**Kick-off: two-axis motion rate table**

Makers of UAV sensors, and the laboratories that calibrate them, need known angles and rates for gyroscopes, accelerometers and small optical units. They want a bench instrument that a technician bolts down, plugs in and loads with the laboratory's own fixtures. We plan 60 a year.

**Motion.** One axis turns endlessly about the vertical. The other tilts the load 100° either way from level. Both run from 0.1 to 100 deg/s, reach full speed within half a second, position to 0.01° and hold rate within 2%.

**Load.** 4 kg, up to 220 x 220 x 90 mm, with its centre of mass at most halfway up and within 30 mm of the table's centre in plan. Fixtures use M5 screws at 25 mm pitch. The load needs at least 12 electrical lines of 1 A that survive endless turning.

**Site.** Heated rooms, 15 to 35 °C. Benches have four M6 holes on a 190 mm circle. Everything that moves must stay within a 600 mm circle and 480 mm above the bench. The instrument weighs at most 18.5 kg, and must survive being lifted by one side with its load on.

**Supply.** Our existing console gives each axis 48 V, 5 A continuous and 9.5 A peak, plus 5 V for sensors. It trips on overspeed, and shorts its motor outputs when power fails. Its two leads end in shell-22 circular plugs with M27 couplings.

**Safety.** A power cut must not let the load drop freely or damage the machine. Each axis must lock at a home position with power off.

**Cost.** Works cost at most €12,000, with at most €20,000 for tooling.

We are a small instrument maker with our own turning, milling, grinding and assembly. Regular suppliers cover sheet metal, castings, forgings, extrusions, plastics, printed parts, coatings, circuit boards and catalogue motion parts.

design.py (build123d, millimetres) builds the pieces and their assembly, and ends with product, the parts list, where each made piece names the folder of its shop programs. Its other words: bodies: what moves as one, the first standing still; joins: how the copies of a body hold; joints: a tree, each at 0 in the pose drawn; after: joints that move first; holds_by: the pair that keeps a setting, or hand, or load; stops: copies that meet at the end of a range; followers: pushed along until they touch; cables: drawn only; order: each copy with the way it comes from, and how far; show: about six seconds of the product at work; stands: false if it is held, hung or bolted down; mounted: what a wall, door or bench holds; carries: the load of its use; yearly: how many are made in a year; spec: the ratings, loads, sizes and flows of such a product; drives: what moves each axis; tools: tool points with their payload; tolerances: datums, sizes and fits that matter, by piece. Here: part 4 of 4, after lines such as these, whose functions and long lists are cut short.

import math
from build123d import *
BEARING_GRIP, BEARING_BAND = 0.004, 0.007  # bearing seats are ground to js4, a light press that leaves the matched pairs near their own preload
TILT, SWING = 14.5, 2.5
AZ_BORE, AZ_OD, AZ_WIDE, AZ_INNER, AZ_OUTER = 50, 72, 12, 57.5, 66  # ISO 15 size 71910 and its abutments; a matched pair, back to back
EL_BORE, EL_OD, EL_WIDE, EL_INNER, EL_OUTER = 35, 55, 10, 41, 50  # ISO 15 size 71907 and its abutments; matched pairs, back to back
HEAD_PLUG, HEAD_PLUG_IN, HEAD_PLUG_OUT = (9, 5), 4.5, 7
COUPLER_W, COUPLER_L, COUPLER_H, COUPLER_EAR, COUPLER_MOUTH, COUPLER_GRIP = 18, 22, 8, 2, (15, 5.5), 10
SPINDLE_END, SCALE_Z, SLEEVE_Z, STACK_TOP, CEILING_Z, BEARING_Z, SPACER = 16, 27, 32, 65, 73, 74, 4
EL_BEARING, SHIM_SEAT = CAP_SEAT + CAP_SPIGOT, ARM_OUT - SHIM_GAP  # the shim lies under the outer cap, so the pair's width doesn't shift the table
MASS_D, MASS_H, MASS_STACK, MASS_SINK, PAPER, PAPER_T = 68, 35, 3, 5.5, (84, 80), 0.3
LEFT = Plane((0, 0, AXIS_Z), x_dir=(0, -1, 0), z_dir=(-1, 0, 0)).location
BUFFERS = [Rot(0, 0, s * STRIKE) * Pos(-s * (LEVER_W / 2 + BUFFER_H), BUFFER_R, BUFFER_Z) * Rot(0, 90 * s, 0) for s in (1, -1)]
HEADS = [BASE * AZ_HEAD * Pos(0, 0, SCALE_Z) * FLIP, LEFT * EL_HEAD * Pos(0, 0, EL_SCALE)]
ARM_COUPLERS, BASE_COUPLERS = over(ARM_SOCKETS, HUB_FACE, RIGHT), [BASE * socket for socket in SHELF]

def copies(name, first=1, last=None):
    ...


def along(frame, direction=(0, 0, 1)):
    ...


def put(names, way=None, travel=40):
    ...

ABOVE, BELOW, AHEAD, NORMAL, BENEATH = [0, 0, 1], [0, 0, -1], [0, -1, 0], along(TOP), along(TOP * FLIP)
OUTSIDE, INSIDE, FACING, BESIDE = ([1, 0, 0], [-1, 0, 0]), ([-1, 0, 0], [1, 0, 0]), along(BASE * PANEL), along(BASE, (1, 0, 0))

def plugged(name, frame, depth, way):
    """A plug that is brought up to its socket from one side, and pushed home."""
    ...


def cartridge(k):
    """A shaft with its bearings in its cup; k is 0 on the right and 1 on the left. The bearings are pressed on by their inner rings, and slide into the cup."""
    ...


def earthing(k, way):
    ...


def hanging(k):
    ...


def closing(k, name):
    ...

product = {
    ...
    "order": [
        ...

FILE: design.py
        put("Base-1"), put("Ring dowel-1", ABOVE), put("@azimuth unit", ABOVE, 60), put(copies("Ring screw"), ABOVE, 90), put("@panel", FACING), put(copies("Plate screw"), FACING),
        *[plugged(name, socket, COUPLER_GRIP, BELOW) for name, socket in zip(("Motor plug-2", "Motor plug-3", "Signal plug-2"), BASE_COUPLERS)], plugged("Read head plug-1", HEADS[0], HEAD_PLUG_IN, BELOW), *earthing(1, BELOW),
        put("Bottom cover-1", BELOW), put(copies("Bottom screw"), BELOW), put("@azimuth lock", BESIDE), put(copies("Block screw"), BESIDE),
        put("@yoke", ABOVE, 90), put(copies("Spindle screw"), ABOVE, 60), put("Fork plate-1", ABOVE), put(copies("Fork screw"), ABOVE), *earthing(2, ABOVE),  # the flange's top is lapped until the axes are square
        *cartridge(0), *cartridge(1),
        {"group": "pitch stator", "steps": [put("Stator housing-1"), put(["Stator-2", "Stator windings-2"], INSIDE[0], 50), put("Stator ring-1", INSIDE[0])]},
        {"group": "pitch rotor", "steps": [put("Pitch hub-1"), put("Rotor-2", INSIDE[0])]},
        put("@pitch stator", OUTSIDE[0], 60), put(copies("Housing screw"), OUTSIDE[0], 60), put("@pitch rotor", OUTSIDE[0], 60), put("Tab washer-1", OUTSIDE[0]), put("Shaft nut-1", OUTSIDE[0]),  # each tab is bent after its nut is tight
        {"group": "encoder mount", "steps": [
            put("Encoder mount-1"), *[put(f"Buffer-{k + 1}", along(LEFT * BUFFERS[k]), 20) for k in (0, 1)],
            *[put(copies(name, 1, last), OUTSIDE[1]) for name, last in (("Switch plate", 2), ("Switch plate washer", 4), ("Switch plate screw", 4))],
            *[put([f"Limit switch-{k}", f"Limit switch lever-{k}", f"Limit switch terminals-{k}"], OUTSIDE[1]) for k in (1, 2)], put(copies("Switch screw"), OUTSIDE[1])]},
        put("@encoder mount", OUTSIDE[1]), put(copies("Mount screw"), OUTSIDE[1]), put("Stop lever-1", OUTSIDE[1]), put("Tab washer-2", OUTSIDE[1]), put("Shaft nut-2", OUTSIDE[1]),  # each switch is set with a 5 mm gauge between lever and buffer
        put("Encoder hub-1", OUTSIDE[1]), put(copies("Encoder hub screw"), OUTSIDE[1]), put("Encoder ring-2", OUTSIDE[1]), put(copies("Encoder ring screw", 7, 12), OUTSIDE[1]),
        put("Read head-2", OUTSIDE[1]), put(copies("Read head screw", 3, 4), OUTSIDE[1]), plugged("Read head plug-2", HEADS[1], HEAD_PLUG_IN, OUTSIDE[1]),
        {"group": "board", "steps": [put("Junction board-1"), put(["Harness header-1", "Encoder header-1", *copies("Switch header", 1, 2)], OUTSIDE[1])]},
        put("@board", OUTSIDE[1]), put(copies("Board screw"), OUTSIDE[1]), put(["Harness plug-1", "Encoder plug-1", *copies("Switch plug", 1, 2)], OUTSIDE[1]),
        put(["Motor socket-1", "Signal socket-1"], OUTSIDE[0]), put(copies("Motor socket screw"), OUTSIDE[0]), plugged("Motor plug-1", ARM_COUPLERS[0], COUPLER_GRIP, OUTSIDE[0]),
        *[put(f"{name}-{k + 1}", OUTSIDE[k]) for k in (0, 1) for name in ("Cable clip", "Clip washer", "Clip screw")],
        put(["Payload socket-1", "Payload socket insert-1"], AHEAD), put(copies("Jackpost", 1, 2), AHEAD), plugged("Signal plug-1", ARM_COUPLERS[1], COUPLER_GRIP, OUTSIDE[0]),
        put("Lid-1", ABOVE), put(copies("Lid screw"), ABOVE),
        *hanging(0), *hanging(1),
        {"group": "table", "steps": [put("Table-1"), put("Pitch seat-1", BENEATH), put(copies("Pitch seat screw"), BENEATH)]},
        put("@table", NORMAL, 200), put(copies("Table screw"), NORMAL),
        *closing(0, "Right cover"), *closing(1, "Left cover"),
        {"group": "plunger", "steps": [put(["Plunger body-1", "Plunger pin-1", "Plunger knob-1"]), put("Plunger nut-1", INSIDE[1]), put("Plunger bracket-1", INSIDE[1])]},
        put("@plunger", AHEAD, 60), put(copies("Bracket screw"), AHEAD),
        *[put([f"Plug {part}-{k}" for part in ("shell", "clamp", "bush", "boot")], FACING) for k in (1, 2)],
        put(copies("Paper", 1, 2), NORMAL), *[put([f"Test mass-{k}", f"Test mass-{k + MASS_STACK}"], NORMAL) for k in (1, 2, 3)], put(copies("Test mass screw"), NORMAL, 130)],
    "show": [
        {"move": {"pitch": -TILT}, "seconds": 0.4}, {"move": {"azimuth": 120, "pitch": 70}, "seconds": 1.4}, {"move": {"azimuth": 240, "pitch": -95}, "seconds": 2},
        {"move": {"azimuth": 360, "pitch": -TILT}, "seconds": 1.6}, {"move": {"pitch": 0}, "seconds": 0.5}],
    "tolerances": {  # the seats of the preloaded pairs
        "Upper ring": {"features": [{"at": [AZ_OD / 2, 0, BEARING_Z + AZ_WIDE], "size": "H6"}]},
        "Bearing cup": {"features": [{"at": [EL_OD / 2, 0, EL_BEARING + EL_WIDE], "size": "H6"}]},
        **{name: {"features": [{"at": [(d + BEARING_GRIP) / 2, 0, z], "size": [-BEARING_BAND, 0]}]}
           for name, d, z in (("Spindle", AZ_BORE, BEARING_Z + AZ_WIDE), ("Motor shaft", EL_BORE, EL_BEARING + EL_WIDE), ("Half-shaft", EL_BORE, EL_BEARING + EL_WIDE))}},
    "stands": False, "mounted": ["Base-1"],
    "spec": {"grams": 18500, "volts": 48, "mates": [["Base-1", "PCD 190"], ["Table-1", "M5"]],
             "loads": [{"on": "Handle-1", "newtons": 220, "way": ABOVE}]}}
